**Hand-over after the visit to the pool-care brand**

They want a solar pool surface skimmer: a cordless floating robot that roams a family pool and gathers leaves, hair and pollen before they sink. It is sold under their name and made by us, 20,000 a year. Their customers are tired of the hand net.

What they need:

- It covers at least 10 m a minute, by itself or steered from an app or remote, and turns away from walls.
- It draws 8 W at most when running. It charges from the sun while it works, then runs 4 hours in the dark.
- It holds 1.5 litres of debris and keeps back anything over 0.2 mm. The owner empties it with one hand, with up to 1 kg of wet leaves in it. What it has caught must not drift out when it stops or backs up.
- It doses chlorine from the usual 76 mm tablet, about 25 mm thick, and the owner can set the rate.
- Their worst complaint is about skimmers that strand on steps and sun ledges, or climb a wall and sit there bow up. Ours must stop at a ledge with 100 mm of water over it, or less.
- IP67, in sun and chlorinated water, 10 to 55 °C. Six hours a day for five months, with a two-season guarantee.
- No more than 450 x 400 x 180 mm and 3 kg for the robot alone, as it lies in its box.
- It also charges from their 18 V adapter, which has a 5.5 x 2.5 mm barrel plug.

The aim is 85 US dollars ex works.

On our side nothing is unusual. We have machining, stamping, plastics moulding and joining, rubber pressing, printing, die cutting and final assembly in house. Castings, springs, boards, textiles, motors, cells and solar laminates come from regular suppliers.

## Design

## What a day in the pool asks

Four hours at 8 W is 32 Wh. Two seasons at six hours a day are about 1,800 hours. At 10 m a minute (0.17 m/s) the stream has a dynamic pressure of 14 Pa; I size the drives for 15 m a minute, where it is 31 Pa. A 2.6 kg boat at that speed carries 0.08 J. If a ledge stops it within about 2.7 mm of give, the peak force is 60 N.

## Two hulls with the catch between them

A single flat pan is the cheapest body. But at the brief's limits, 3 kg on 450 x 400 mm, it draws only 17 mm. That covers neither a propeller nor a basket. Two narrow hulls draw about 82 mm and leave a 226 mm channel, where the basket hangs in the stream.

The basket could lift out through the deck. Its 202 x 188 mm opening would take 44% of a 330 x 260 mm panel and leave 6.7 W of 12 W, hardly more than the 6 W that the boat draws. A larger panel with a hole would be made to order, which the cost aim rules out. So the panel stays whole and the basket slides out astern.

## Keeping the bow level

The waterplane of two hulls, each 67 mm wide and 298 mm long, gives 2 x 67 x 298³/12 x 9.81e-6 = 2,900 N mm per radian. The centre of gravity lies about 48 mm above that of buoyancy, which takes away some 1,220. About 30 N mm a degree remains. If the keel's own ends ran straight up, the waterline would be 240 mm and only 5 would remain. So each hull steps out above z 56 mm and overhangs its keel at both ends.

## Sun and cells

The 12 W laminate runs the boat in full sun with some left for charging. Three 18650 cells hold 11.1 V x 3.35 Ah = 37 Wh. Two would hold 25 Wh, or 3.1 hours at 8 W; at 6 W they would last the four hours only while new. The pack lies low in the left hull, below the waterline, where the pool cools it and its weight balances the rotor's motor on the right. A bulkhead separates it from the thruster's port.

## Two propellers, no rudder

A rudder needs a moving shaft through the hull and does little at this speed. Two propellers 200 mm apart steer by speed and turn the boat on the spot.

The submerged front is about 16,000 mm², so drag at 15 m a minute is about 0.5 N. Each 40 mm propeller should give 0.55 N from rest at 2,000 rpm. That takes 0.26 W ideally; at 25% efficiency it is 5 mN m, and the motor's rated 12 leaves 7 for the friction of the shaft seals. Direct drive should therefore be enough, and it saves a gearbox. The motors are brushless, since they run all day under water. Each has ball bearings, a 4 mm stainless shaft and two lip seals with grease between them. The lead's port into the hull is potted, so a worn seal costs a thruster and not the battery. A guard ring surrounds each propeller.

## Getting leaves in and keeping them in

At 10 m a minute the stream has 1.4 mm of head, little to carry a twig over a lip. A four-paddle rotor, 60 mm across, dips about 15 mm and feeds the mouth. At 80 rpm its tips move at 0.25 m/s, as fast as the boat with its propellers at 2,000 rpm. Water drag takes a few mN m of the gear motor's rated 0.15 N m; the rest is for the shaft seal's friction and for clumps. The shaft leaves the hull 15 mm above the water. This motor is brushed, because the cost aim doesn't allow a third brushless drive. Its driver limits the current, and the controller backs a jammed rotor off.

A fixed lip would let leaves float out when the boat stops. A hinged flap with a foam float closes the mouth instead; 0.7 mm of head presses it under.

The basket is PP, moulded over five panels of 180 µm polyester cloth. Its rim runs in a rail on each hull, with a flared mouth to find by hand, and a sprung tongue latches it. The tablet lies under water in a 79 mm recess, below a lid with a turning shutter. Bare, the 2.5 mm slots under it would let hair and grit through, so the fifth panel covers them. Holes in the floor for the lid's hooks would leak too; the lid snaps over a ring instead, and two lifters in the mould free the ring's pockets.

## Walls and ledges

Against a wall, 1.1 N of thrust acts at z 25 mm. A wheel at deck height, near z 140 mm, would leave a lever of 115 mm and lift the bow 4 degrees. The 50 mm bow wheels sit at z 51 mm: 1.1 x 26 = 29 N mm, about 1 degree. They stand ahead of everything else. Two ultrasonic sensors should turn the boat away before it touches, and small rollers guard the stern corners.

A ledge shallower than the draught meets the steep forefoot. One slightly deeper lets the keels over, and the boat grounds further in. A folding post on each hull reaches 32 mm below the keel, 114 mm under water. The ledge presses it onto a buttress. There 60 N bends it with 60 x 36 = 2,160 N mm, about 13 MPa, against the 60 or so that glass-filled PP bears. The 2.7 mm of give is assumed, though, and has to be measured.

## One dry room

Hulls, bridge and deck enclose one sealed space. Screwed hull joints would need two more gaskets, so the hulls are welded ultrasonically under the bridge, on a 0.4 mm ridge. Only the deck comes off. Its 3 mm silicone cord is squeezed by 0.85 mm, or 28%, and all 24 screws stand outside it. A membrane vent evens the pressure. Nine pillars back up the deck under the panel.

## Plastics and tools

At 20,000 a year every structural plastic piece earns an injection mould. Deck, bridge, hulls and pods are ASA, for sun and welding, with walls mostly 2.5 mm and about 1 degree of draft. Moulded pieces near the tablet are PP. Propellers, rotor and posts are PP with 30% glass; wheels, rollers and the rotor's bearing are acetal, which runs wet without grease. Film, foam and cloth are die-cut. Gasket and socket cap are pressed silicone. Screws are stainless 316.

## Wires and board

The main board sits in the bridge, between the hulls. Only its connectors are drawn; it is to hold the charger, the battery's switch, a radio, the controller and the motor drivers. Nine leads plug into it, and none crosses a moving joint. Motor plugs have a 2 mm pitch and supply plugs 2.5 mm, so they can't be swapped. The adapter's socket faces down under the stern, behind a tethered cap. Holding the key for two seconds cuts all drives without the controller.

## Building and opening it

1. Each hull gets its thruster and post while it lies alone; the right one also gets the gear motor.
2. The hulls are welded to the bridge. Vent, sensors and socket follow.
3. Battery and main board go in from above.
4. The deck, with panel and button board, is plugged in and screwed down over the cord.
5. Wheels, rotor, propellers and basket go on last.

With the deck off, the battery and the gear motor come out through the hatches over the hulls, the motor once the intake rotor and the motor's screws are out. Thrusters are unplugged, then unscrewed from the channel side.

## Check against the brief

- **Speed, 10 m a minute:** to be tested; I estimate 15 with the propellers at 2,000 rpm, and less at the 6 W that the controller allows.
- **App, remote, turning away from walls:** the sensors are fitted, and the radio has its place on the main board but isn't drawn; to be tested.
- **8 W:** to be tested in steady running, missed in starts and jams. With the propellers at 2,000 rpm I expect 0.7 A x 11.1 V = 7.8 W in steady running, with little margin. So the controller slows them until the boat draws 6 W, or 0.54 A; starts and jams can still briefly take 2.8 A, or 31 W. That misses the limit, so the drivers' current limits must come down, unless the buyer, still to be asked, means steady running only.
- **Charging while working:** met in full sun only, and slowly: 12 - 6 = 6 W at best, or 6.2 hours for an empty pack. Six working hours don't quite refill it even then, and a weaker sun leaves it well short, so it also needs idle hours in the sun, or the adapter.
- **4 hours in the dark:** met with a full pack at the 6 W that the controller allows: 37/6 = 6.2 hours when new, and four hours take 24 Wh, or 65% of a new pack. At 8 W a new pack would last 37/8 = 4.6 hours, and below 86% of its capacity it would miss the four; six sunny working hours would also store only 6 x 4 = 24 Wh, or 3 hours. At 6 W they store up to 6 x 6 = 36 Wh. Storing the 24 that the dark hours take needs 24/6 + 6 = 10 W from the panel on average, after the charger's losses. Whether it gives that, and whether 10 m a minute remains, has to be tested. If the sun falls short, the panel must grow.
- **1.5 litres:** missed. Heaped toward the rim the basket holds about 2, but below the flap's edge there are 1.6, of which 0.2 lie in its sweep, so from about 1.4 the catch can hinder the flap. Before release the flap must be made taller, until 1.5 litres fit below its edge and clear of its sweep; its height and its float have to be worked out together, since what stands above the water weighs the flap down.
- **0.2 mm:** met by the cloth, not yet at the flap's pins. The cloth's openings are 0.18 mm, and it covers the slots under the tablet too; the floor has no holes for hooks, and the holes of the flap's pins leave 3.2 - 3 = 0.2 mm, with nothing for tolerance, so they must be made tighter. How long the cloth lasts with the tablet lying on it, and how much it slows the dosing, has to be tested.
- **1 kg, one hand:** to be tested. The load hangs about 130 mm ahead of the grip, where the gussets are shallowest.
- **Keeping the catch:** to be tested. The flap's edge stands about 18 mm above still water.
- **Tablet and setting:** the tablet fits, in a room 78 mm across at its narrowest and 29 mm deep. The setting is to be tested, since the slots stay open under their cloth when the shutter is closed, and so does a 0.3 mm slit over the ring behind each hook. If too much still dissolves, the slots must shrink.
- **Ledges at 100 mm:** the post overlaps such a ledge by 14 mm; to be tested. The owner must lower the posts, and fold them before setting the boat down.
- **Walls:** about 1 degree bow up; to be tested.
- **IP67:** to be tested. Between screws the cord keeps 22% of squeeze, and creep may lower that to 15%.
- **Sun and chlorinated water:** to be tested. Chlorine attacks acetal, so wheels, rollers and bearing must survive a long soak or change material, and the PP needs a UV-stabilised grade.
- **10 to 55 °C:** to be tested. Charging pauses while the pack's thermistor reads over 45 °C, the usual limit for such cells. Unless the pool keeps the pack below that, it needs cells that can be charged at 55 °C.
- **Two seasons:** to be tested. The brushed motor and the shaft seals will wear first; their makers must show 1,800 hours, or longer-lived parts must go in.
- **Size:** met, 396 x 335 x 155 mm with the posts folded, within 450 x 400 x 180.
- **3 kg:** met, 2.6 kg by estimate.
- **Adapter:** the socket takes the 5.5 x 2.5 mm plug and is rated 24 V, above the 18; charging is to be tested, since the charger isn't drawn.
- **85 dollars:** not costed; parts, moulds and labour have to be priced before release. Direct drive, one brushed motor, a plain rectangular panel and a single gasket serve it.

Two more points stay open. Without a tablet the boat should lie about 1.7 degrees bow down, so the pack's place has to be worked out again. A damaged hull can't be replaced once it is welded; we have yet to ask the buyer whether a whole new body will do.

The taller flap and the tighter pin holes aren't in the model yet.

design.py (build123d, millimetres) builds the pieces and their assembly, and ends with product, the parts list, where each made piece names the folder of its shop programs. Its other words: bodies: what moves as one, the first standing still; joins: how the copies of a body hold; joints: a tree, each at 0 in the pose drawn; after: joints that move first; holds_by: the pair that keeps a setting, or hand, or load; lifted: off the floor for this move; stops: copies that meet at the end of a range; followers: pushed along until they touch; cables: drawn only; order: each copy with the way it comes from, and how far; show: about six seconds of the product at work; comes_out: pulls right out; limbs: a latch, tab or flap that bends as part of its piece; carries: the load of its use; yearly: how many are made in a year; spec: the ratings, loads, sizes and flows of such a product; drives: what moves each axis; balances: it walks, flies, swims or balances. Part 1 of 3:

FILE: design.py
"""Solar pool surface skimmer: two hulls under a sealed solar deck, two thrusters, an intake rotor and a mesh drawer.

z is up from the keels, x points to starboard and y to the bow; the origin lies under the middle of the solar panel.
"""

import collections
import functools
import math

from build123d import *


def tan(degrees):
    return math.tan(math.radians(degrees))


SIDES = (-1, 1)
UP, DOWN = (0, 0, 1), (0, 0, -1)
BASE, HANG = (Align.CENTER, Align.CENTER, Align.MIN), (Align.CENTER, Align.CENTER, Align.MAX)

WALL, RIB = 2.5, 1.4
DRAFT, RIB_DRAFT = 1, 0.5  # degrees
BOSS_D, PILOT_D, CLEAR_D, PILOT_DEEP = 6, 2.3, 3.3, 8.5  # for ST2.9 tapping screws
RING_CORD, RING_GAP, GLAND_L, SPIGOT_PLAY = 2, 1.45, 2.8, 0.2  # a sealing O-ring is squeezed to the gap
LEAD_IN, LEAD_IN_ANGLE = 2, 20  # the cone at a gland's mouth; a step on the spigot pushes the ring past it
AXLE_BORE, AXLE_PLAY, FRICTION_CORD, FRICTION_GAP, FRICTION_SEAT_D = 6.4, 0.3, 2, 1.6, 10.8  # a piece on a moulded axle, and the O-ring that holds its setting
FRICTION_SINK = FRICTION_GAP - AXLE_PLAY

# Deck
DECK_Z, RIM_Z = 155, 136
DECK_HALF, STERN_Y = 196, -164
EDGE_R, CORNER_R, STERN_R, SIDE_DRAFT = 10, 8, 1, 2
BOW_Y, BROW_Y, BROW_ANGLE, BROW_R = 160, 137.5, 36, 15  # the slope of the bow
CREASE_Y, BEVEL_FALL = -134, 10
BEVEL_ANGLE = math.degrees(math.atan(BEVEL_FALL / (CREASE_Y - STERN_Y)))
RAMP_IN, RAMP_OUT, RAMP_TIP = 124, 134, 3  # the ramp narrows to its tip at the crease
BUMPER_X, BUMPER_PITCH, BUMPER_W, BUMPER_PROUD, BUMPER_RIBS = 119.5, 6.7, 3.4, 1, 11
PANEL_W, PANEL_L, PANEL_R, PANEL_GAP = 330, 260, 10, 0.7
PANEL_T, TAPE_T, TAPE_W = 2.5, 1, 12
RECESS_Z = DECK_Z - PANEL_T - TAPE_T
JUNCTION_Y, JUNCTION_W, JUNCTION_L, JUNCTION_H = 60, 24, 14, 13  # the panel's potted terminals
TAPE_OUTLINE, TAPE_BAR = (PANEL_W - 2, PANEL_L - 2, PANEL_R - 1), JUNCTION_W + 4 + 2 * TAPE_W
TAPE_BAY = (TAPE_OUTLINE[0] - TAPE_BAR) / 2 - TAPE_W
TAPE_OPENINGS = [(JUNCTION_W + 4, JUNCTION_L + 4, 4, 0, JUNCTION_Y), *[(TAPE_BAY, TAPE_OUTLINE[1] - 2 * TAPE_W, 6, s * (TAPE_BAR + TAPE_BAY) / 2, 0) for s in SIDES]]
DECK_RIBS_X, DECK_RIBS_Y, DECK_RIB_H = (-135, -80, 80, 135), (-100, 25, 100), 4
OVERLAY_W, OVERLAY_L, OVERLAY_R, OVERLAY_T = 89, 26, 5.5, 0.2
KEY_Y, LAMP_X, LAMP_HOLE = -148.5, -32, 3.6
KEY_HOLE, KEY_DISH_D, KEY_DISH, WINDOW_D, WINDOW_T = 4.5, 19, 0.8, 9, 0.5  # the film flexes into the dish, whose floor stops the finger
BEVEL = Plane((0, KEY_Y, DECK_Z - (CREASE_Y - KEY_Y) * tan(BEVEL_ANGLE)), x_dir=(1, 0, 0)).rotated((BEVEL_ANGLE, 0, 0))
ROLLER_D, ROLLER_H, ROLLER_PLAY, NOTCH_Z = 18, 6, 0.4, 143
ROLLER_X, ROLLER_Y = DECK_HALF - CORNER_R, STERN_Y + CORNER_R

# Bridge, the tray that closes the deck from below, with the body seal
FLANGE_Z, FLANGE_INSET = RIM_Z - WALL, 1.2
BRIDGE_Z, BRIDGE_AFT, BRIDGE_FORE, BRIDGE_HALF = 122, -138, 79, 102
HULL_LIP, WELD_RIDGE, RIDGE_LAND, HULL_COVER = 3, 0.4, 0.25, 2  # the flange reaches so far past the hulls' stems
HATCH_IN, HATCH_OUT, HATCH_AFT, HATCH_FORE, BEAM_H = 120, 170, -130, 127, 9  # the opening over each hull leaves a flat land on the weld line for the horn
HULL_RIM_Z = FLANGE_Z - WELD_RIDGE
PILLAR_X, PILLAR_W, PILLAR_TOP = 72, 8, RECESS_Z - WALL - 0.3
PILLARS = [*[(k * PILLAR_X, y) for k in (-1, 0, 1) for y in (-93, 90)], *[(s * PILLAR_X, 3) for s in SIDES], (0, 35)]
CORD_D, GROOVE_W, GROOVE_H, STERN_GROOVE_H, TONGUE_W, SQUEEZE = 3, 3.6, 3.3, 7, 1.6, 0.85  # between the screws the cord keeps 0.65 of its squeeze
SEAL_X, SEAL_AFT, SEAL_FORE, SEAL_R, BAY_Y, BAY_X = 175, -146, 132, 5, -156.5, (-40.5, 10.5)  # the seal makes a bay round the key and the lamp
SEAL_CORNERS = [(BAY_X[1], BAY_Y), (BAY_X[1], SEAL_AFT), (SEAL_X, SEAL_AFT), (SEAL_X, SEAL_FORE), (-SEAL_X, SEAL_FORE), (-SEAL_X, SEAL_AFT), (BAY_X[0], SEAL_AFT), (BAY_X[0], BAY_Y)]
SIDE_SCREW_X, SIDE_PITCH, BOW_SCREW_Y, BOW_PITCH, STERN_SCREW_Y, WEB_Z = 187, 54, 141, 53, -155, 143.5
SIDE_SCREWS = [(s * SIDE_SCREW_X, BOW_SCREW_Y - k * SIDE_PITCH) for s in SIDES for k in range(6)]
BOW_SCREWS = [(k * BOW_PITCH, BOW_SCREW_Y) for k in range(-2, 3)]
STERN_SCREWS = [(x, STERN_SCREW_Y) for x in (-156, -102, BAY_X[0] - 7, BAY_X[1] + 7, 64, 110, 156)]
BODY_SCREWS = SIDE_SCREWS + BOW_SCREWS + STERN_SCREWS

# Hulls
HULL_OUT, KEEL_OUT, KEEL_IN, BILGE_Z, BILGE_R, HULL_EDGE_R = 182, 169, 132, 32, 50, 3.5
TRANSOM_Y, TRANSOM_SLANT, RAKE = -102, 26, 7  # at the keel's inner corner; degrees in plan; degrees from upright
HULL_IN, KNUCKLE_Z = 113, 72
# Above a step the hull overhangs at both ends: a waterline of 300 makes the boat stiff in pitch, 30 N mm a degree
STEP_Z, STEM_Y, STEM_CHAMFER, FOOT_Y, FOOT_CHAMFER = 56, 162, 10, 118, 12
HULL_AFT, COUNTER_Y, COUNTER_RAKE, KEEL_TOP = -141, -125, 25, 95
WHEEL_D, WHEEL_X, WHEEL_Y, WHEEL_SHOULDER, SHOULDER_D = 50, 173, 145, 1.5, 9  # the bow wheels meet a wall first, and low, near the line of thrust
WHEEL_TOP, WHEEL_PILOT = STEP_Z - WHEEL_SHOULDER, PILOT_DEEP + 2  # the axle's screw hole ends in a boss inside the hull
BULKHEAD_Y, BULKHEAD_Z = -27, 45  # walls the battery off from the thruster's port

# Thrusters; along a pod, 0 is the motor's face and the propeller lies on the plus side
POD_X, POD_Y, POD_Z = 100, -73, 25
MOTOR_D, MOTOR_L, MOTOR_PILOT, MOTOR_PCD = 24, 30, 6.5, 17
SHAFT_D, SHAFT_FLAT, SHAFT_OUT = 4, 3.5, 22.5
POD_D, POD_COLLAR, POD_MOUTH, POD_DOME, POD_NOSE = 29.4, 33, 7.5, -41, -52
POD_LUG_R, LUG_D, POD_PORT, POD_LEGS, LEG_D = 17.5, 6.4, -35, (-59, -71), 9.6
POD_SEAT_X, SPIGOT_D, SPIGOT_L, SOCKET_D, PORT_D, POTTING_L = 117, 15, 11, 23, 12, 10  # the lead's plug passes the port, which is then potted
CAP_D, CAP_FLOOR, POD_SEAL = 25, 2, (4, 8, 3)  # a lip seal is shaft x outside x width; each shaft has two, with grease between their lips
GUARD_BORE, GUARD_D, GUARD_FROM, GUARD_TO, STRUTS, STRUT_T = 43.2, 47, 14, 27, 4, 2
STRUT_FOOT = POD_LUG_R + LUG_D / 2 + 0.1
PROP_D, PROP_PITCH, PROP_BLADES, PROP_HUB, PROP_FROM, PROP_TO, PROP_PLAY = 40, 20, 3, 9, 10.8, 24, 0.06  # at 2000 rpm each gives 0.55 N from rest, and the boat makes 15 m a minute
BLADE_AT, BLADE_LAND = 19, 0.8
BLADE_SECTIONS = [(3.4, 2.3, 2.6), (7.5, 5.2, 2.2), (12, 7.2, 1.9), (16, 6.8, 1.5), (18.6, 4.6, 1.2), (PROP_D / 2 - 0.2, 2.2, 1)]  # radius, half width, thickness

# Intake rotor
ROTOR_Y, ROTOR_Z, ROTOR_D, ROTOR_HALF, PADDLES, PADDLE_T = 111, 97, 60, 85, 4, 2.4  # the paddles dip about 15 into the water
ROTOR_HUB_D, ROTOR_HUB_X, HUB_PLAY, STUB_D, STUB_L, STUB_X, STUB_GRIP = 11, 107.5, 0.1, 5, 22, -98, 0.06
GEAR_FACE_X, GEAR_SHAFT, GEAR_FLAT, GEAR_OUT, GEAR_FLAT_L, GEAR_BUSH = 116.8, 6, 5.5, 20, 11.5, 10
GEAR_L, GEAR_W, GEAR_H, GEAR_END, GEAR_CAN_D, GEAR_CAN_L, GEAR_TAGS = 46, 32, 25, 14.5, 24.4, 31, 8
GEAR_HOLES = [(along, side) for along in (-25, 8) for side in (-9, 9)]
GEAR_SCREWS = [(ROTOR_Y + along, ROTOR_Z + side) for along, side in GEAR_HOLES]
ROTOR_SEAL, SEAL_BOSS_D, SEAL_BOSS_X, GEAR_SCREW_X = (6, 12, 4), 16.5, 109, 112.8
HANGER_X, HANGER_SCREW_X, HANGER_SPAN, EYE_D, EYE_L, END_FLOAT = -88.5, -97, 24, 10, 8.5, 1
HANGER_SCREWS = [(HANGER_SCREW_X, ROTOR_Y + t * HANGER_SPAN / 2) for t in SIDES]

# Basket with latch, flap and chlorine dispenser
BASKET_HALF, BASKET_AFT, BASKET_FORE, BASKET_Z, BASKET_TOP = 101, -108, 80, 51, 111.5
BASKET_WALL, BASKET_DRAFT, BASKET_R, BASKET_RIM, BASKET_OUT = 2, 2, 5, 11, 220
MOUTH_HALF, LIP_Z = 90, 62
MESH_T, MESH_LAP, MESH_Y, MESH_L, MESH_W, MESH_Z, BAR = 0.3, 4, -18, 160, 176, 56, 4
SIDE_MESH_H, STERN_MESH_H, MESH_R, MESH_HOLE = 50, 42, 3, 94
SIDE_GRID, STERN_GRID = (6, 2), (7, 2)
HANDLE_HALF, HANDLE_Y, HANDLE_DROP, GRIP_T, STERN_RIM = 50, -144, 14, 2.2, 7
GUSSET_X, GUSSET_T = (MESH_W - 2 * MESH_LAP + BAR) / STERN_GRID[0] / 2, 2.4  # on the two middle bars of the stern wall
LATCH_HALF, LATCH_T, LATCH_Y, LATCH_PRESS, LATCH_PLAY = 10, 2, -150, 8, 1
BARB_Y, BARB_TOP, BARB_RIB, CATCH_Z, CATCH_T = -133, 116.5, 1.6, 115, 1.8
LATCH_ROOT = BASKET_AFT - 3
LATCH_STOP_Z = BASKET_TOP - LATCH_T - (LATCH_ROOT - HANDLE_Y) * tan(LATCH_PRESS)
RAIL_X, RAIL_T, RAIL_PLAY, RAIL_AFT, RAIL_FORE = 103, 1.8, 0.7, -115, 70  # a ledge and a keeper on each hull; the rim's nose stops at their closed end
FLARE_Y, FLARE_X, FLARE_DOWN, FLARE_UP = -135, 108, 8, 13  # their mouth takes the rim from under the ledge up to the bridge
NOSE_X, NOSE_L, NOSE_T = 108, 12, 1.3
FLAP_Y, FLAP_Z, FLAP_HALF, FLAP_H, FLAP_T, FLAP_OPEN, FLAP_STOP = 72, 59, 95, 41, 1.6, 80, 24
KNUCKLE_D, KNUCKLE_L, KNUCKLE_X, PIN_D, PIN_L, PIN_X, PIN_GRIP = 7, 10, 96.2, 3, 12, 88, 0.08
FLOAT_L, FLOAT_H, FLOAT_T, FLOAT_AT, FLOAT_GRIP, FOAM_R = 160, 10, 4, 18, 1.4, 1.5
FLAP_RIB, FLAP_RIB_H = 1.5, 9.5
FLOOR_GRID, FLOOR_RIB_H = (8, 7), 5
WELL_Y, WELL_D, WELL_Z, WELL_MESH_D = -40, 79, 29, 75  # a recess in the floor for a 76 mm chlorine tablet
LID_D, HOOK_W, HOOK_T, BARB = 89, 6, 1.2, 0.6
FLOOR_Z, WELL_RING_R = BASKET_Z + BASKET_WALL, LID_D / 2 - 1.55  # the lid snaps over a ring round the recess, so the floor needs no holes
LID_T, LID_SKIRT, SHUTTER_D, SHUTTER_H, SHUTTER_TURN, PORTS, STOP_PIN = 1.8, 7, 66, 9.5, 45, 4, 3
HOOK_X, HOOK_CATCH = WELL_RING_R + 0.25, BASKET_WALL - LID_SKIRT + 0.15  # the ring's pockets are as high as the floor is thick

# Anti-stranding posts
POST_X, POST_Y, POST_Z, POST_L, POST_W, POST_T = 117.5, 40, 40, 66, 12, 8
CAM_D, CAM_H, CAM_PLAY, DETENT, DETENT_TIP = 22, 4, 0.4, 1.3, 0.6  # two fingers of the post click into the cam's square notches: 12 N each, and about 380 N mm to turn it
FINGER_L, FINGER_T, FINGER_END, YOKE_T = 21, 2, 2.5, 4
FINGER_Y = CAM_D / 2 + CAM_PLAY
PEG_AT, BUTTRESS_AT, BUTTRESS_L, STOP_REACH = 52, 30, 26, 6  # a peg stops the stowed post, and a buttress the lowered one
BUTTRESS_T, BUTTRESS_TIP, TOE_R, TOE_L = 2, 14, 8, 20  # between post and hull the buttress curves forward into a toe, which spreads a ledge's blow over the wall

# Electrics
CELL_D, PACK_L = 18.8, 70  # 18650 cells in their sleeve, with the protection board at one end
PACK_X, PACK_Y, PACK_Z = -150, 26, 9  # the pack trims the boat level
PACK_H = CELL_D * (1 + math.sin(math.radians(60)))
PAD_L, PAD_W, PAD_T, PAD_FITTED = 56, 14, 3, 2.1
CLAMP_SPAN, CLAMP_W, CLAMP_Z = 90, 24, 11.5
CLAMP_SCREWS = [(PACK_X, PACK_Y + t * CLAMP_SPAN / 2) for t in SIDES]
BOARD_T, BOARD_R, BOARD_HOLE, LEAD_HOLE = 1.6, 3, 3.2, 1
MAIN_AT, MAIN_W, MAIN_L, MAIN_INSET = (0, -45, 132.5), 124, 84, 4.5
MAIN_HOLES = [(s * (MAIN_W / 2 - MAIN_INSET), t * (MAIN_L / 2 - MAIN_INSET)) for s in SIDES for t in SIDES]
MAIN_SCREWS = [(MAIN_AT[0] + x, MAIN_AT[1] + y) for x, y in MAIN_HOLES]
KEYS_AT, KEYS_LEFT, KEYS_RIGHT, KEYS_AFT, KEYS_FORE = (0, KEY_Y, 140.7), -37, 7, -5.5, 23  # the button board; its origin is the switch
KEYS_HOLES = [(-26.5, 10), (1.5, 10)]
KEY_H, KEY_TRAVEL, KEY_LEGS, LAMP_LEADS = 7, 0.25, (6.5, 4.5), 2.54
Series = collections.namedtuple("Series", "name pitch mouth high hole amps")  # of side-entry JST connectors; the mouth is measured from the row of pins
XH, PH, PLUG_PROUD = Series("XH", 2.5, 9.2, 6.1, LEAD_HOLE, 3), Series("PH", 2, 6.25, 4.8, 0.75, 2), 2.3
CONNECTORS = {"Two-way": (XH, 2), "Three-way": (XH, 3), "Four-way": (XH, 4), "Thruster": (PH, 3), "Rotor": (PH, 2)}  # no plug of a supply fits a motor's header
SIDE_ROW, MOTOR_ROW, END_ROW = MAIN_W / 2 - XH.mouth, MAIN_W / 2 - PH.mouth, MAIN_L / 2 - XH.mouth
HEADERS = {  # kind, x and y on the main board, and the turn that points the mouth outward
    "solar": ("Two-way", 0, END_ROW, 0), "adapter": ("Two-way", -38, -END_ROW, 180), "rotor": ("Rotor", MOTOR_ROW, 4, -90),
    "battery": ("Three-way", -SIDE_ROW, 4, 90), "left thruster": ("Thruster", -MOTOR_ROW, -18, 90), "right thruster": ("Thruster", MOTOR_ROW, -18, -90),
    "left sensor": ("Four-way", -SIDE_ROW, 23, 90), "right sensor": ("Four-way", SIDE_ROW, 23, -90), "keys": ("Four-way", -20, -END_ROW, 180)}
KEYS_HEADER = ("Four-way", -12.5, KEYS_FORE - XH.mouth, 0)
LEAD_D, WIRE_D, COMB_X, COMB_H, COMB_L = 3, 1.5, 106, 7.5, 54
COMB_SLOTS = [(MAIN_AT[1] + HEADERS[name][2], d) for name, d in (("left thruster", LEAD_D), ("battery", WIRE_D), ("left sensor", LEAD_D))]
SENSOR_X, SENSOR_Y, SENSOR_Z, SENSOR_D, SENSOR_L = 147, STEM_Y, 112, 16, 18
JACK_AT, JACK_NECK, JACK_FLATS, JACK_L, JACK_FLANGE, JACK_TAGS = (-70, -124), 12, 11, 14, 13.8, 4  # M12 socket for a 5.5 x 2.5 barrel plug
WASHER_T, WASHER_FITTED = 1, 0.8
JACK_MOUTH_Z, TETHER_T, TETHER_L, TETHER_W = BRIDGE_Z - WASHER_FITTED - 2, 1.8, 24, 4  # the socket's cap hangs on a strap
TETHER_END = (JACK_AT[0] + TETHER_L, JACK_AT[1], JACK_MOUTH_Z - TETHER_T)
VENT_AT, VENT_HOLE = (70, -124), 4


def post_along(start, way, length, d=BOSS_D, draft=RIB_DRAFT):
    """A round post that is d across at its start and thickens by its draft."""
    return Solid.make_cone(d / 2, d / 2 + length * tan(draft), length, Plane(start, z_dir=way))


def pilot_along(start, way, length=PILOT_DEEP):
    """The cored hole for a tapping screw."""
    return post_along(start, way, length, PILOT_D, -RIB_DRAFT)


def hole_along(start, way, length, d):
    return Solid.make_cylinder(d / 2, length, Plane(start, z_dir=way))


def facing(at, way, x_dir=None):
    """The place at a point whose z axis points that way."""
    return Plane(at, x_dir=x_dir, z_dir=way).location


def turned(*profile):
    """A solid of revolution about z from its (radius, z) corners."""
    with BuildPart() as part:
        with BuildSketch(Plane.XZ):
            Polygon(*profile, align=None)
        revolve(axis=Axis.Z)
    return part.part


def gland(d):
    """The (radius, depth) corners of the bore that takes a spigot of d and its O-ring, from the mouth inward."""
    r = d / 2 + RING_GAP
    return [(r + LEAD_IN * tan(LEAD_IN_ANGLE), 0), (r, LEAD_IN), (r, LEAD_IN + GLAND_L), ((d + SPIGOT_PLAY) / 2, LEAD_IN + GLAND_L)]


def step_d(d):
    """The step of a spigot, behind its O-ring."""
    return d + 2 * RING_GAP - SPIGOT_PLAY


def d_section(d, over_flat):
    """A round with one flat, which faces +x."""
    with BuildSketch() as section:
        Circle(d / 2)
        with Locations((over_flat, 0)):
            Rectangle(d, d, mode=Mode.SUBTRACT)
    return section.sketch


def two_flats(d, across):
    """A round with two flats, which face along y."""
    with BuildSketch() as section:
        Circle(d / 2)
        Rectangle(d + 1, across, mode=Mode.INTERSECT)
    return section.sketch


# ---------------------------------------------------------------- deck

def deck_section(y, inset):
    """The stern from side to side at y: rounded long edges, and the bevel between its two ramps."""
    top, side = DECK_Z - inset, DECK_HALF - inset
    aft = (CREASE_Y - y) / (CREASE_Y - STERN_Y)
    low, run = top - aft * BEVEL_FALL, RAMP_TIP + aft * (RAMP_OUT - RAMP_IN - RAMP_TIP)
    outer, foot = RAMP_OUT + 0.6 * inset, (side + tan(SIDE_DRAFT), RIM_Z - 1)
    with BuildLine() as half:
        Bezier((outer - run, low), (outer - 2 * run / 3, low), (outer - run / 3, top), (outer, top))
        FilletPolyline((outer, top), (side - (top - RIM_Z) * tan(SIDE_DRAFT), top), foot, radius=EDGE_R - inset)
    right = list(half.edges())
    ends = [Edge.make_line((-x, z), (x, z)) for x, z in ((outer - run, low), foot)]
    return Plane.XZ.offset(-y) * Face(Wire(right + [edge.mirror(Plane.YZ) for edge in right] + ends))


@functools.cache
def deck_skin(inset):
    """The deck as one solid, or the room inside it."""
    brow, top, side, deep = BROW_Y - inset * tan(BROW_ANGLE / 2), DECK_Z - inset, DECK_HALF - inset, 40
    with BuildPart() as skin:
        with BuildSketch(Plane.YZ):
            with BuildLine():
                line = FilletPolyline((CREASE_Y, top), (brow, top), (brow + deep / tan(BROW_ANGLE), top - deep), radius=BROW_R - inset)
                Polyline(line @ 1, (CREASE_Y, top - deep), line @ 0)
            make_face()
        extrude(amount=DECK_HALF + 5, both=True)
        for s in SIDES:
            split(bisect_by=Plane((s * side, 0, RIM_Z), z_dir=(-s, 0, -tan(SIDE_DRAFT))))
        fillet(skin.edges().filter_by(Axis.Y).group_by(Axis.Z)[-1], EDGE_R - inset)  # runs on over the brow and down the bow
        loft([deck_section(STERN_Y - 3, inset), deck_section(CREASE_Y, inset)], ruled=True)
        with BuildSketch(Plane.XY.offset(RIM_Z)):
            with Locations((0, (BOW_Y + STERN_Y) / 2)):
                RectangleRounded(2 * (DECK_HALF + 0.3 - inset), BOW_Y - STERN_Y - 2 * inset, CORNER_R + 0.3 - inset)
        extrude(amount=DECK_Z - RIM_Z + 1, taper=DRAFT, mode=Mode.INTERSECT)
    return skin.part


@functools.cache
def deck_body(inset):
    """The skin with the panel's recess sunk into it."""
    with BuildPart() as body:
        add(deck_skin(inset))
        with BuildSketch(Plane.XY.offset(RECESS_Z - inset)):
            RectangleRounded(PANEL_W + 2 * (PANEL_GAP + inset), PANEL_L + 2 * (PANEL_GAP + inset), PANEL_R + PANEL_GAP + inset)
        extrude(amount=DECK_Z - RECESS_Z + 1, taper=-2, mode=Mode.SUBTRACT)
    return body.part


def seal_line(outward=0):
    """The body seal's line, or a line parallel to it; it runs inboard of the hulls' welds, and crosses them square."""
    corners = [Vector(x, y) for x, y in SEAL_CORNERS]
    moved, radii = [], []
    for before, at, after in zip(corners[-1:] + corners[:-1], corners, corners[1:] + corners[:1]):
        a, b = (way.normalized().cross(Vector(UP)) for way in (at - before, after - at))
        moved.append(at + (a + b) * (outward / (1 + a.dot(b))))
        radii.append(SEAL_R + outward * math.copysign(1, a.cross(b).Z))
    with BuildSketch() as line:
        Polygon(*moved, align=None)
        for at, r in zip(moved, radii):
            fillet(line.vertices().sort_by_distance(at)[0], r)
    return line.sketch.face().outer_wire()


def seal_wall(middle, wide, z, high):
    """A drafted wall along the seal's line that is wide at its free edge z and runs high from there."""
    grow = abs(high) * tan(RIB_DRAFT)
    outer, inner = (Solid.make_loft([Pos(0, 0, z + h) * seal_line(middle + way * (wide / 2 + g)) for h, g in ((0, 0), (high, grow))], True) for way in (1, -1))
    return outer - inner


def bumper_rib(x):
    """A rib of the stern face; it ends just under the deck's edge."""
    t = min(max((abs(x) - BUMPER_W / 2 - RAMP_IN) / (RAMP_OUT - RAMP_IN), 0), 1)
    rounded = max(abs(x) + BUMPER_W / 2 - (DECK_HALF - EDGE_R), 0)
    top = DECK_Z - BEVEL_FALL * (1 - t * t * (3 - 2 * t)) - EDGE_R + math.sqrt(EDGE_R**2 - rounded**2) - STERN_R - 0.1
    with BuildPart() as rib:
        with BuildSketch(Plane.XY.offset(RIM_Z)):
            with Locations((x, STERN_Y + BUMPER_PROUD / 2)):
                Rectangle(BUMPER_W, 3 * BUMPER_PROUD)
        extrude(amount=top - RIM_Z, taper=DRAFT)
        chamfer(rib.edges().group_by(Axis.Z)[-1].sort_by(Axis.Y)[0], 0.9)
    return rib.part


def roller_notches():
    return [post_along((s * ROLLER_X, ROLLER_Y, NOTCH_Z), DOWN, NOTCH_Z - RIM_Z + 1, ROLLER_D + 2, 3) for s in SIDES]


def deck_pilot(x, y, start=RIM_Z, floor=WALL):
    """A boss under the deck is cored up to the wall above it."""
    bevel = max(CREASE_Y - y + PILOT_D / 2, 0) * tan(BEVEL_ANGLE) if abs(x) < RAMP_OUT else 0
    brow = max(y + PILOT_D - BROW_Y, 0) * tan(BROW_ANGLE)
    edge = 1.5 if abs(x) > DECK_HALF - EDGE_R else 0
    return pilot_along((x, y, start), UP, DECK_Z - floor - bevel - brow - edge - start)


@functools.cache
def make_deck():
    high = DECK_Z - RIM_Z
    axles = [(s * ROLLER_X, ROLLER_Y) for s in SIDES]
    key_screws = [(x, KEY_Y + y) for x, y in KEYS_HOLES]
    with BuildPart() as inside:  # ribs, the seal's tongue and the bosses
        with BuildSketch(Plane.XY.offset(RECESS_Z - WALL - DECK_RIB_H)):
            with Locations(*[(x, 0) for x in DECK_RIBS_X]):
                Rectangle(RIB, PANEL_L - 10)
            with Locations(*[(0, y) for y in DECK_RIBS_Y]):
                Rectangle(PANEL_W - 10, RIB)
        extrude(amount=DECK_RIB_H + 2, taper=-RIB_DRAFT)
        with BuildSketch(Plane.XY.offset(RIM_Z + 0.5)):
            with Locations(*[(x + math.copysign(5, x), y) for x, y in SIDE_SCREWS]):
                Rectangle(6, RIB)  # webs that tie the side bosses to the skirt
        with BuildSketch(Plane.XY.offset(WEB_Z)):  # and the bosses to the tongue
            with Locations(*[(math.copysign(SEAL_X + SIDE_SCREW_X, x) / 2, y) for x, y in SIDE_SCREWS if y < SEAL_FORE]):
                Rectangle(SIDE_SCREW_X - SEAL_X, RIB)
            with Locations(*[(x, (SEAL_FORE + y) / 2) for x, y in BOW_SCREWS]):
                Rectangle(RIB, BOW_SCREW_Y - SEAL_FORE)
            for s in SIDES:
                corner, boss = Vector(s * (SEAL_X - SEAL_R + SEAL_R / math.sqrt(2)), SEAL_FORE - SEAL_R + SEAL_R / math.sqrt(2)), Vector(s * SIDE_SCREW_X, BOW_SCREW_Y)
                with Locations((corner + boss) / 2):
                    Rectangle((boss - corner).length, RIB, rotation=math.degrees(math.atan2(boss.Y - corner.Y, boss.X - corner.X)))
        extrude(amount=high, taper=-RIB_DRAFT)
        add([seal_wall(0, TONGUE_W, RIM_Z + CORD_D - SQUEEZE, high),
             *[post_along((x, y, RIM_Z), UP, high) for x, y in BODY_SCREWS],
             *[post_along((x, y, NOTCH_Z - ROLLER_H - 2 * ROLLER_PLAY), UP, high) for x, y in axles],
             *[post_along((x, y, KEYS_AT[2] + BOARD_T), UP, high) for x, y in key_screws]])
        add(deck_body(WALL / 2), mode=Mode.INTERSECT)
    with BuildPart() as deck:
        add(deck_body(0))
        fillet([e for e in deck.edges() if e.bounding_box().max.Y < STERN_Y + 1 and e.bounding_box().min.Z > NOTCH_Z], STERN_R)
        add([bumper_rib(s * (BUMPER_X + k * BUMPER_PITCH)) for s in SIDES for k in range(BUMPER_RIBS)])
        add([deck_body(WALL), *roller_notches()], mode=Mode.SUBTRACT)
        with BuildSketch(BEVEL.offset(-OVERLAY_T)):
            RectangleRounded(OVERLAY_W + 0.6, OVERLAY_L + 0.8, OVERLAY_R + 0.3)
        for x, d, deep in ((0, KEY_DISH_D, KEY_DISH), (LAMP_X, WINDOW_D + 0.5, WINDOW_T)):
            with BuildSketch(BEVEL.offset(-OVERLAY_T - deep)):
                with Locations((x, 0)):
                    Circle(d / 2)
        extrude(amount=2, dir=UP, mode=Mode.SUBTRACT)
        with BuildSketch(Plane.XY.offset(RIM_Z)):
            with Locations((0, KEY_Y)):
                Circle(KEY_HOLE / 2)
            with Locations((LAMP_X, KEY_Y)):
                Circle(LAMP_HOLE / 2)
            with Locations((0, JUNCTION_Y)):
                RectangleRounded(JUNCTION_W + 2, JUNCTION_L + 2, 3)
        extrude(amount=high, mode=Mode.SUBTRACT)
        add(inside.part)
        add([*[deck_pilot(x, y) for x, y in (*BODY_SCREWS, *axles)], *[deck_pilot(x, y, KEYS_AT[2] + BOARD_T, WALL - 0.5) for x, y in key_screws]], mode=Mode.SUBTRACT)
    return deck.part


def make_solar_panel():
    with BuildPart() as panel:
        with BuildSketch():
            RectangleRounded(PANEL_W, PANEL_L, PANEL_R)
        extrude(amount=PANEL_T)
        with BuildSketch():
            with Locations((0, JUNCTION_Y)):
                RectangleRounded(JUNCTION_W, JUNCTION_L, 2)
        extrude(amount=-JUNCTION_H)
    return panel.part


def make_panel_tape():
    """Bonds and seals the panel all round, and once more round its terminals."""
    with BuildPart() as tape:
        with BuildSketch():
            RectangleRounded(*TAPE_OUTLINE)
            for wide, long, r, x, y in TAPE_OPENINGS:
                with Locations((x, y)):
                    RectangleRounded(wide, long, r, mode=Mode.SUBTRACT)
        extrude(amount=TAPE_T)
    return tape.part


def make_overlay():
    """Bonded all over, but for the key's dish."""
    with BuildPart() as overlay:
        with BuildSketch():
            RectangleRounded(OVERLAY_W, OVERLAY_L, OVERLAY_R)
            with Locations((LAMP_X, 0)):
                Circle(LAMP_HOLE / 2, mode=Mode.SUBTRACT)
        extrude(amount=OVERLAY_T)
    return overlay.part


def make_lamp_window():
    """Seals the lamp's hole under the overlay."""
    with BuildPart() as window:
        Cylinder(WINDOW_D / 2, WINDOW_T, align=BASE)
    return window.part


def roller_of(d):
    r, hub, rim = d / 2, AXLE_BORE / 2 + 1.6, d / 2 - 2
    with BuildPart() as roller:
        with BuildSketch(Plane.XZ):
            with BuildLine():
                ThreePointArc((r - 0.6, 0), (r, ROLLER_H / 2), (r - 0.6, ROLLER_H))
                Polyline((r - 0.6, ROLLER_H), (AXLE_BORE / 2, ROLLER_H), (AXLE_BORE / 2, 0), (r - 0.6, 0))
            make_face()
            Polygon((hub, 0), (rim, 0), (rim - 0.3, 2), (hub + 0.3, 2), align=None, mode=Mode.SUBTRACT)  # cored from both faces
            Polygon((hub + 0.3, ROLLER_H - 2), (rim - 0.3, ROLLER_H - 2), (rim, ROLLER_H), (hub, ROLLER_H), align=None, mode=Mode.SUBTRACT)
        revolve(axis=Axis.Z)
    return roller.part


def make_guide_roller():
    return roller_of(ROLLER_D)


def make_bow_wheel():
    return roller_of(WHEEL_D)


# ---------------------------------------------------------------- hulls and bridge

def inner_wall_x(z):
    """The channel side of a hull at height z."""
    knuckle = HULL_IN + (RIM_Z - KNUCKLE_Z) * tan(DRAFT)
    return HULL_IN + (RIM_Z - z) * tan(DRAFT) if z > KNUCKLE_Z else KEEL_IN + (knuckle - KEEL_IN) * z / KNUCKLE_Z


def hull_length(inset, ends):
    """A length of the right hull's section, cut off by planes that are each a point and the way inward."""
    top = RIM_Z + 10
    with BuildPart() as hull:
        with BuildSketch(Plane.XZ) as section:
            Polygon((KEEL_IN, 0), (KEEL_OUT, 0), *[(HULL_OUT - (RIM_Z - z) * tan(DRAFT), z) for z in (BILGE_Z, top)], *[(inner_wall_x(z), z) for z in (top, KNUCKLE_Z)], align=None)
            fillet([v for v in section.vertices() if 0 < v.Y < RIM_Z], BILGE_R)
            if inset:
                offset(amount=-inset)
        extrude(amount=STEM_Y + 10, both=True)
        for at, inward in ends:
            split(bisect_by=Plane(at, z_dir=inward).offset(inset))
    return hull.part


def bow_faces(y, z, corner, rake):
    """A raked front that passes through y at height z, and its two chamfers."""
    return [((0, y, z), (0, -1, tan(rake))), ((inner_wall_x(z) + corner, y, z), (1, -1, 2 * tan(rake))), ((HULL_OUT - corner, y, z), (-1, -1, 2 * tan(rake)))]


@functools.cache
def hull_block(inset):
    """The right hull with sharp edges: the keel between transom and forefoot, and over it the longer part between counter and stem."""
    slant, rake = math.radians(TRANSOM_SLANT), math.radians(RAKE)
    transom = ((KEEL_IN, TRANSOM_Y, 0), (math.sin(slant) * math.cos(rake), math.cos(slant) * math.cos(rake), math.sin(rake)))
    counter = [((0, COUNTER_Y, STEP_Z), (0, 1, tan(COUNTER_RAKE))), ((0, HULL_AFT, RIM_Z), (0, 1, tan(DRAFT)))]
    with BuildPart() as hull:
        add(hull_length(inset, [transom, *bow_faces(FOOT_Y, STEP_Z, FOOT_CHAMFER, RAKE), ((0, 0, KEEL_TOP), DOWN)]))
        add(hull_length(inset, [*counter, *bow_faces(STEM_Y, RIM_Z, STEM_CHAMFER, DRAFT), ((0, 0, STEP_Z), UP)]))
    return hull.part


@functools.cache
def hull_skin(side, inset):
    """A hull as one solid, or the room inside it."""
    with BuildPart() as hull:
        add(hull_block(inset))
        fillet([e for e in hull.edges() if e.bounding_box().min.Z < RIM_Z and not (e.length > 150 and e.center().Z > 10)], HULL_EDGE_R - inset)
        split(bisect_by=Plane.XY.offset(HULL_RIM_Z), keep=Keep.BOTTOM)
        if side < 0:
            mirror(about=Plane.YZ, mode=Mode.REPLACE)
    return hull.part


def weld_ridge(side):
    """The energy director along the middle of a hull's rim."""
    def line(inset, rise):
        return Pos(0, 0, rise) * hull_skin(side, inset).faces().sort_by(Axis.Z)[-1].outer_wire()

    outer, inner = (Solid.make_loft([line(WALL / 2 + way * half, rise) for half, rise in ((WELD_RIDGE, 0), (RIDGE_LAND / 2, WELD_RIDGE))], True) for way in (-1, 1))
    return outer - inner


def hull_stud(side, x, y, z, d):
    """A boss that stands out of a hull's channel side as far as x."""
    return post_along((side * x, y, z), (side, 0, 0), inner_wall_x(z) + d / 4 - x, d)


def post_seat(side):
    """The post's axle with its shoulder, which four webs tie to the cam of its detent, and its two stops."""
    out, face, end, tip = (side, 0, 0), POST_X - CAM_H, POST_X - POST_T - AXLE_PLAY, POST_X - STOP_REACH
    peg, low = (POST_Y + PEG_AT, POST_Z + (POST_W + BOSS_D) / 2), POST_Z - BUTTRESS_AT
    with BuildPart() as seat:
        with BuildSketch(Plane.YZ.offset(side * face)):
            with Locations((POST_Y, POST_Z)):
                Circle(CAM_D / 2)
                Circle(CAM_D / 2 - DETENT - 1.6, mode=Mode.SUBTRACT)
                Circle(SHOULDER_D / 2)
                with PolarLocations(0, 2, angular_range=180):
                    Rectangle(CAM_D - 2 * DETENT - 1, RIB)
                with PolarLocations(CAM_D / 2, 4):
                    RegularPolygon(DETENT + DETENT_TIP / 2 + 0.06, 4, mode=Mode.SUBTRACT)
        extrude(amount=side * (inner_wall_x(POST_Z - CAM_D / 2) + 1 - face), taper=-RIB_DRAFT)
        add([hull_stud(side, end, POST_Y, POST_Z, BOSS_D), hull_stud(side, tip, *peg, BOSS_D - 2 * STOP_REACH * tan(RIB_DRAFT))])
    with BuildPart() as buttress:
        root, toe, stop = inner_wall_x(low) + WALL / 2, POST_X + TOE_R, POST_Y - POST_W / 2
        with BuildSketch(Plane.XY.offset(low)) as plan:
            corners = [(toe, TOE_R * tan(DRAFT)), (tip, -STOP_REACH * tan(DRAFT)), (tip, -BUTTRESS_TIP), (root, -BUTTRESS_L), (root, TOE_L)]
            Polygon(*[(side * x, stop + y) for x, y in corners[::side]], align=None)
            fillet(plan.vertices().sort_by_distance((side * toe, stop, 0))[0], TOE_R)
        extrude(amount=WALL, both=True)
        for t in SIDES:
            split(bisect_by=Plane((side * POST_X, 0, low + t * BUTTRESS_T / 2), z_dir=(side * tan(DRAFT), 0, -t)))
    pilots = [pilot_along((side * end, POST_Y, POST_Z), out, inner_wall_x(POST_Z) - end - 0.5), pilot_along((side * tip, *peg), out, inner_wall_x(peg[1]) - tip)]
    return [*seat.solids(), buttress.part], pilots


def basket_rail(side):
    """The ledge that the basket's rim slides on and the keeper over it, closed at the bow and flared at the stern."""
    ledge, keeper = BASKET_TOP - WALL - (BASKET_HALF + BASKET_RIM - RAIL_X) * tan(RIB_DRAFT), BASKET_TOP + RAIL_PLAY
    stop = RAIL_FORE + (NOSE_X - RAIL_X) * tan(RIB_DRAFT)
    slot = [(FLARE_Y, ledge - FLARE_DOWN), (RAIL_AFT, ledge), (stop, ledge), (stop, keeper), (RAIL_AFT, keeper), (FLARE_Y, keeper + FLARE_UP)]
    with BuildPart() as rail:
        with BuildSketch(Plane.YZ.offset(side * RAIL_X)):
            Polygon(*slot, *[(y + RAIL_T * (y > 0), z + math.copysign(RAIL_T, z - BASKET_TOP)) for y, z in slot[::-1]], align=None)
        extrude(amount=inner_wall_x(ledge) + WALL / 2 - RAIL_X, dir=(side, 0, 0), taper=-RIB_DRAFT)
        split(bisect_by=Plane((side * RAIL_X, RAIL_AFT - 2, 0), z_dir=(side * (RAIL_AFT - 2 - FLARE_Y), FLARE_X - RAIL_X, 0)))
    return rail.part


def hull_shell(side, studs=()):
    """What both hulls have: the basket's rail, the thruster's socket and bosses, the wheel's axle, the post's seat and the sensor's, all."""
    out = (side, 0, 0)
    port, sensor = (side * POD_SEAT_X, POD_Y - POD_PORT, POD_Z), (side * SENSOR_X, SENSOR_Y, SENSOR_Z)
    axle, bore = (side * WHEEL_X, WHEEL_Y, WHEEL_TOP - ROLLER_H - 2 * ROLLER_PLAY), (SPIGOT_D + SPIGOT_PLAY) / 2
    seat, pilots = post_seat(side)
    with BuildPart() as hull:
        add(hull_skin(side, 0))
        add([hull_stud(side, POD_SEAT_X, port[1], POD_Z, SOCKET_D), *[hull_stud(side, POD_SEAT_X, POD_Y - at, POD_Z, BOSS_D) for at in POD_LEGS],
             post_along(sensor, (0, -1, 0), 2, SENSOR_D + 5, 3), post_along(axle, UP, STEP_Z + 1 - axle[2]),
             post_along((*axle[:2], WHEEL_TOP), UP, WHEEL_SHOULDER + 1, SHOULDER_D), basket_rail(side), *seat, *studs])
        add(hull_skin(side, WALL), mode=Mode.SUBTRACT)
        add(post_along((*axle[:2], axle[2] + WHEEL_PILOT + WALL), DOWN, 2 * WALL))
        add([facing(port, out) * turned((0, 0), *gland(SPIGOT_D), (bore - 0.1, 16), (0, 16)), pilot_along(axle, UP, WHEEL_PILOT),
             *[pilot_along((side * POD_SEAT_X, POD_Y - at, POD_Z), out) for at in POD_LEGS], *pilots,
             hole_along(sensor, (0, -1, 0), 8, SENSOR_D + 0.3)], mode=Mode.SUBTRACT)
        add(weld_ridge(side))
    return hull.part


@functools.cache
def make_left_hull():
    with BuildPart() as cradle:  # three frames, notched for the battery on its pad, and the bulkhead
        with BuildSketch(Plane.XY.offset(PACK_Z + CELL_D / 2 + 2)):
            with Locations((PACK_X, PACK_Y)), GridLocations(0, PAD_L / 2 - 6, 1, 3):
                Rectangle(60, RIB - 0.2)
        extrude(amount=-PACK_Z - CELL_D / 2 - 2, taper=-RIB_DRAFT)
        with BuildSketch(Plane.XZ.offset(-PACK_Y)):
            with Locations((PACK_X, PACK_Z - PAD_FITTED + 8)):
                Trapezoid(2 * CELL_D + 7.6, 16, 62, rotation=180)
        extrude(amount=PACK_L / 2, both=True, mode=Mode.SUBTRACT)
        with BuildSketch(Plane.XY.offset(BULKHEAD_Z)):
            with Locations((PACK_X, BULKHEAD_Y)):
                Rectangle(70, RIB - 0.3)
        extrude(amount=-BULKHEAD_Z, taper=-RIB_DRAFT)
        add(hull_skin(-1, WALL / 2), mode=Mode.INTERSECT)
    with BuildPart() as hull:
        add(hull_shell(-1))
        add([cradle.part, *[post_along((x, y, CLAMP_Z), DOWN, CLAMP_Z - 1) for x, y in CLAMP_SCREWS]])
        add([pilot_along((x, y, CLAMP_Z), DOWN, CLAMP_Z - WALL) for x, y in CLAMP_SCREWS], mode=Mode.SUBTRACT)
    return hull.part


@functools.cache
def make_right_hull():
    out, seal = (1, 0, 0), (SEAL_BOSS_X, ROTOR_Y, ROTOR_Z)
    with BuildPart() as hull:  # with the seats of the gear motor, its screws and its seal
        add(hull_shell(1, [post_along(seal, out, 6, SEAL_BOSS_D), *[post_along((GEAR_SCREW_X, y, z), out, 3, 6.8) for y, z in GEAR_SCREWS]]))
        with BuildSketch(Plane.YZ.offset(GEAR_FACE_X)):
            aft, fore = sorted({y for y, _ in GEAR_SCREWS})
            for start, end in ((aft - 4, aft + 4), (ROTOR_Y - GEAR_BUSH / 2 - 2, fore + 4)):  # the forward pad centres the motor's bush
                with Locations(((start + end) / 2, ROTOR_Z - 5.5)):
                    Trapezoid(end - start, 39, 89)
        extrude(amount=-1.5)
        add([hole_along(seal, out, ROTOR_SEAL[2] + 0.3, ROTOR_SEAL[1]), hole_along(seal, out, 8, GEAR_BUSH + 0.2),
             *[hole_along((GEAR_SCREW_X, y, z), out, 5, CLEAR_D) for y, z in GEAR_SCREWS]], mode=Mode.SUBTRACT)
    return hull.part


@functools.cache
def hull_outlines(inset):
    """The plan of both hulls, so far inside their skin, at the foot of the lips that locate them."""
    cut = hull_block(inset).split(Plane.XY.offset(FLANGE_Z - HULL_LIP), keep=Keep.BOTTOM).faces().sort_by(Axis.Z)[-1]
    with BuildSketch() as plan:
        add(Pos(0, 0, HULL_LIP - FLANGE_Z) * cut)
        fillet(plan.vertices(), 1.5)
        mirror(about=Plane.YZ)
    return plan.sketch


def hatches(outward=0):
    """The opening over each hull, for the leads, the battery and the gear motor."""
    with BuildSketch() as plan:
        with Locations(*[(s * (HATCH_IN + HATCH_OUT) / 2, (HATCH_AFT + HATCH_FORE) / 2) for s in SIDES]):
            RectangleRounded(HATCH_OUT - HATCH_IN + 2 * outward, HATCH_FORE - HATCH_AFT + 2 * outward, 2 + outward)
    return plan.sketch


@functools.cache
def bridge_tub(inset):
    """The shallow bay between the hulls that holds the main board, or the room inside it."""
    with BuildPart() as tub:
        with BuildSketch(Plane.XY.offset(RIM_Z)):
            with Locations((0, (BRIDGE_AFT + BRIDGE_FORE) / 2)):
                RectangleRounded(2 * (BRIDGE_HALF - inset), BRIDGE_FORE - BRIDGE_AFT - 2 * inset, 10 - inset)
        extrude(amount=BRIDGE_Z + inset - RIM_Z, taper=3)
        fillet(tub.edges().group_by(Axis.Z)[0], 3.5 - inset)
    return tub.part


@functools.cache
def make_bridge():
    catch_y, beside = BARB_Y - LATCH_PLAY - CATCH_T / 2, (GROOVE_W + RIB) / 2
    with BuildPart() as outer_wall:  # of the seal's groove; it stands higher at the stern, where no hull stiffens the flange
        add(seal_wall(beside, RIB - 0.2, RIM_Z + STERN_GROOVE_H, -STERN_GROOVE_H - 0.5))
        with BuildSketch(Plane.YZ):
            Polygon((BRIDGE_AFT + 2, DECK_Z - 8), (BRIDGE_AFT + 16, RIM_Z + GROOVE_H), (BOW_Y, RIM_Z + GROOVE_H), (BOW_Y, DECK_Z - 8), align=None)
        extrude(amount=DECK_HALF, both=True, mode=Mode.SUBTRACT)
    with BuildPart() as combs:  # the leads to each hull lie in their slots, fixed by a bead of silicone that isn't drawn
        with BuildSketch(Plane.XY.offset(RIM_Z + COMB_H)):
            with Locations(*[(s * COMB_X, (COMB_SLOTS[0][0] + COMB_SLOTS[-1][0]) / 2) for s in SIDES]):
                Rectangle(RIB, COMB_L)
        extrude(amount=-COMB_H - 0.5, taper=-RIB_DRAFT)
        with BuildSketch(Plane.YZ):
            for y, d in COMB_SLOTS:
                with Locations((y, RIM_Z + 1 + COMB_H / 2)):
                    Trapezoid(d + 0.7, COMB_H, 87, rotation=180)
        extrude(amount=DECK_HALF, both=True, mode=Mode.SUBTRACT)
    with BuildPart() as bridge:
        with BuildSketch(Plane.XY.offset(RIM_Z)):
            add(Pos(0, 0, -RIM_Z) * deck_skin(FLANGE_INSET).faces().sort_by(Axis.Z)[0])
            with Locations((0, STEM_Y + HULL_COVER - 10)):
                RectangleRounded(2 * (HULL_OUT + HULL_COVER), 20, 4)
            with Locations(*[(s * (ROLLER_X + 10), ROLLER_Y - 10) for s in SIDES]):
                RectangleRounded(ROLLER_D + 22, ROLLER_D + 22, ROLLER_D / 2 + 1, mode=Mode.SUBTRACT)
        extrude(amount=-WALL)
        with BuildSketch(Plane.XY.offset(FLANGE_Z)):  # lips that locate the hulls for welding
            add(hull_outlines(WALL + 0.2))
            add(hull_outlines(WALL + 0.2 + RIB), mode=Mode.SUBTRACT)
        extrude(amount=-HULL_LIP)
        with BuildSketch(Plane.XY.offset(FLANGE_Z - BEAM_H)):  # a beam under the seal where it crosses each hull
            with Locations(*[(s * (HULL_IN + HULL_OUT) / 2, SEAL_FORE) for s in SIDES]):
                Rectangle(HULL_OUT - HULL_IN - 2 * (WALL + RIB - 0.4), RIB)
        extrude(amount=BEAM_H + 1, taper=-RIB_DRAFT)
        with BuildSketch(Plane.XY.offset(RIM_Z)):
            add(hatches())
        extrude(amount=-WALL, taper=DRAFT, mode=Mode.SUBTRACT)
        add(bridge_tub(0))
        with BuildSketch(Plane.XY.offset(CATCH_Z)):  # the catch of the basket's latch
            with Locations((0, catch_y)):
                Rectangle(2 * LATCH_HALF + 4, CATCH_T)
        extrude(amount=BRIDGE_Z - CATCH_Z + 2, taper=-DRAFT)
        with BuildSketch(Plane.XY.offset(CATCH_Z)):  # and two ribs behind it, between which the barb's ribs pass
            with Locations((0, catch_y - 2.5)), GridLocations(LATCH_HALF - BARB_RIB / 2, 0, 2, 1):
                Rectangle(RIB, 5)
        extrude(amount=FLANGE_Z - CATCH_Z + 1, taper=-RIB_DRAFT)
        add(bridge_tub(WALL), mode=Mode.SUBTRACT)
        add([outer_wall.part, seal_wall(-beside, RIB - 0.1, RIM_Z + GROOVE_H, -GROOVE_H - 0.5), combs.part,
             *[post_along((x, y, FLANGE_Z + PILOT_DEEP + 2), DOWN, PILOT_DEEP + 1) for x, y in HANGER_SCREWS],
             *[post_along((x, y, MAIN_AT[2]), DOWN, MAIN_AT[2] - BRIDGE_Z - 1) for x, y in MAIN_SCREWS],
             post_along(TETHER_END, UP, BRIDGE_Z + 1 - TETHER_END[2]), post_along((*TETHER_END[:2], TETHER_END[2] + PILOT_DEEP + 4), DOWN, PILOT_DEEP - 2)])
        for x, y in PILLARS:  # they carry the panel under a hand, or under water
            with BuildSketch(Plane.XY.offset(PILLAR_TOP)):
                with Locations((x, y)):
                    Rectangle(PILLAR_W, RIB - 0.2)
                    Rectangle(RIB - 0.2, PILLAR_W)
            extrude(amount=(BRIDGE_Z if y < BRIDGE_FORE else FLANGE_Z) + 1 - PILLAR_TOP, taper=-RIB_DRAFT)
        add([*[hole_along((x, y, FLANGE_Z), UP, WALL, CLEAR_D) for x, y in BODY_SCREWS],
             *[pilot_along((x, y, FLANGE_Z), UP) for x, y in HANGER_SCREWS],
             *[pilot_along((x, y, MAIN_AT[2]), DOWN) for x, y in MAIN_SCREWS],
             pilot_along(TETHER_END, UP, PILOT_DEEP + 2),
             hole_along((*VENT_AT, BRIDGE_Z), UP, WALL, VENT_HOLE)], mode=Mode.SUBTRACT)
        with BuildSketch(Plane.XY.offset(BRIDGE_Z)):
            with Locations(JACK_AT):
                add(two_flats(JACK_NECK + 0.2, JACK_FLATS + 0.2))
        extrude(amount=WALL, mode=Mode.SUBTRACT)
    return bridge.part


def make_body_gasket():
    """A round cord of silicone, 40 Shore A, moulded to the line of its groove."""
    line = seal_line()
    with BuildPart() as gasket:
        with BuildSketch(Plane(line @ 0, z_dir=line % 0)):
            Circle(CORD_D / 2)
        sweep(path=line)
    return gasket.part


# ---------------------------------------------------------------- thrusters

@functools.cache
def pod_room():
    """The room for the motor; it narrows toward the nose by its draft."""
    seat, tip = [(r, POD_MOUTH - depth) for r, depth in gland(CAP_D)[::-1]], POD_NOSE + 2.4
    narrow = seat[0][0] - (seat[0][1] - POD_DOME) * tan(RIB_DRAFT)
    with BuildPart() as room:
        with BuildSketch(Plane.XZ):
            with BuildLine():
                nose = EllipticalCenterArc((1.5, POD_DOME), narrow - 1.5, POD_DOME - tip, start_angle=270, arc_size=90)
                Polyline(nose @ 1, *seat, (0, POD_MOUTH), (0, tip), nose @ 0)
            make_face()
        revolve(axis=Axis.Z)
    return room.part

@functools.cache
def make_thruster_pod():
    """+x points to the hull; the pod is turned over for the left side."""
    out, seat = (1, 0, 0), POD_SEAT_X - POD_X
    with BuildPart() as pod:
        with BuildSketch(Plane.XZ):
            with BuildLine():
                nose = EllipticalCenterArc((0, POD_DOME), POD_D / 2, POD_DOME - POD_NOSE, start_angle=270, arc_size=90)
                Polyline(nose @ 1, (POD_D / 2, -3), (POD_COLLAR / 2, 2), (POD_COLLAR / 2, POD_MOUTH), (0, POD_MOUTH), nose @ 0)
            make_face()
        revolve(axis=Axis.Z)
        with BuildSketch(Plane.XY.offset(POD_MOUTH)):  # two lugs for the tail cap's screws
            with GridLocations(0, 2 * POD_LUG_R, 1, 2):
                Circle(BOSS_D / 2)
            Rectangle(3, 2 * POD_LUG_R)
        extrude(amount=-PILOT_DEEP - 1.5)
        with BuildSketch(Plane.YZ):  # the fin that carries the two legs
            with Locations((0, (POD_NOSE + 5 + POD_LEGS[1]) / 2)):
                SlotCenterToCenter(POD_NOSE + 5 - POD_LEGS[1], LEG_D + 3, rotation=90)
        extrude(amount=WALL / 2, both=True)
        add([post_along((seat, 0, at), (-1, 0, 0), seat, LEG_D) for at in POD_LEGS])
        add(post_along((seat, 0, POD_PORT), (-1, 0, 0), seat - 5, SOCKET_D - 2.4, DRAFT))
        add([hole_along((seat, 0, POD_PORT), out, LEAD_IN, step_d(SPIGOT_D)), post_along((seat + LEAD_IN, 0, POD_PORT), out, SPIGOT_L - LEAD_IN, SPIGOT_D, -RIB_DRAFT)])
        chamfer(pod.edges().group_by(Axis.X)[-1], 0.6)
        add([pod_room(), post_along((seat + SPIGOT_L, 0, POD_PORT), (-1, 0, 0), seat + SPIGOT_L - 5, PORT_D, -RIB_DRAFT),
             *[pilot_along((0, t * POD_LUG_R, POD_MOUTH), DOWN) for t in SIDES],
             *[post_along((seat - WALL, 0, at), (-1, 0, 0), seat, 6.2) for at in POD_LEGS],
             *[hole_along((0, 0, at), out, seat, CLEAR_D) for at in POD_LEGS]], mode=Mode.SUBTRACT)
    return pod.part


def make_port_potting():
    """Fills the pod's port round the lead, so that what passes the shaft's seals stays out of the hull."""
    return turned((LEAD_D / 2, 0), (PORT_D / 2, 0), (PORT_D / 2 - POTTING_L * tan(RIB_DRAFT), -POTTING_L), (LEAD_D / 2, -POTTING_L))


def make_tail_cap():
    """Carries the motor, both lip seals and, on four struts, the ring that guards the propeller; its spigot enters the pod through an O-ring."""
    r, seal, top, step = CAP_D / 2, POD_SEAL[1] / 2, POD_MOUTH + WALL, step_d(CAP_D) / 2
    ring, lean = GUARD_BORE / 2, (GUARD_TO - GUARD_FROM) * tan(DRAFT)
    with BuildPart() as struts:
        with BuildSketch(Plane.XY.offset(POD_MOUTH)):
            with PolarLocations(POD_LUG_R + 1, STRUTS, start_angle=45):
                Rectangle(10, STRUT_T + 0.2)
        extrude(amount=GUARD_FROM + 3 - POD_MOUTH, taper=DRAFT)
        add(turned((step, POD_MOUTH), (STRUT_FOOT, POD_MOUTH), (ring, GUARD_FROM), (ring + 1, GUARD_FROM), (ring + 1, GUARD_FROM + 3), (ring - 0.5, GUARD_FROM + 3), (STRUT_FOOT - 1.6, GUARD_FROM + 1), (step + 1, top), (step, top)), mode=Mode.INTERSECT)
    with BuildPart() as cap:
        with BuildSketch(Plane.XY.offset(POD_MOUTH)):
            Circle(POD_COLLAR / 2)
            SlotCenterToCenter(2 * POD_LUG_R, LUG_D, rotation=90)
            with GridLocations(0, 2 * POD_LUG_R, 1, 2):
                Circle(CLEAR_D / 2, mode=Mode.SUBTRACT)
        extrude(amount=WALL)
        add([turned((0, 0), (r - 0.45, 0), (r - 0.04, 0.8), (r + 0.01, POD_MOUTH - LEAD_IN), (step, POD_MOUTH - LEAD_IN), (step, POD_MOUTH), (0, POD_MOUTH)), struts.part,
             turned((ring, GUARD_FROM), (GUARD_D / 2, GUARD_FROM), (GUARD_D / 2 - lean, GUARD_TO), (ring + lean, GUARD_TO))])
        add([turned((0, 0), (MOTOR_PILOT / 2 + 0.08, 0), (MOTOR_PILOT / 2 + 0.15, CAP_FLOOR), (seal - 0.03, CAP_FLOOR), (seal + 0.03, CAP_FLOOR + 2 * POD_SEAL[2]), (seal + 0.4, top), (0, top)),
             turned((seal + 1.7, CAP_FLOOR), (r - 1.35, CAP_FLOOR), (r - 1.2, top), (seal + 1.55, top))], mode=Mode.SUBTRACT)
        with PolarLocations(MOTOR_PCD / 2, 2):
            Cylinder(1.35, CAP_FLOOR, align=BASE, mode=Mode.SUBTRACT)
    return cap.part


def make_thruster_stator():
    """Can, winding and both ball bearings of a 24 x 30 brushless inrunner, with its potted lead exit."""
    with BuildPart() as stator:
        Cylinder(MOTOR_D / 2, MOTOR_L, align=HANG)
        chamfer(stator.edges().filter_by(GeomType.CIRCLE), 0.5)
        Cylinder(MOTOR_PILOT / 2, 1.2, align=BASE)
        with Locations((0, 0, -MOTOR_L)):
            Box(6, 9, -2 * (POD_PORT + MOTOR_L) - 2, align=HANG)
        add(turned((0, 2), (SHAFT_D / 2 + 0.03, 2), (SHAFT_D / 2 + 0.03, -5.5), (6, -5.5), (6, 4.5 - MOTOR_L), (SHAFT_D / 2 + 0.03, 4.5 - MOTOR_L), (SHAFT_D / 2 + 0.03, 0.5 - MOTOR_L), (0, 0.5 - MOTOR_L)), mode=Mode.SUBTRACT)
        with PolarLocations(MOTOR_PCD / 2, 2):
            Cylinder(1.25, 5, align=HANG, mode=Mode.SUBTRACT)
    return stator.part
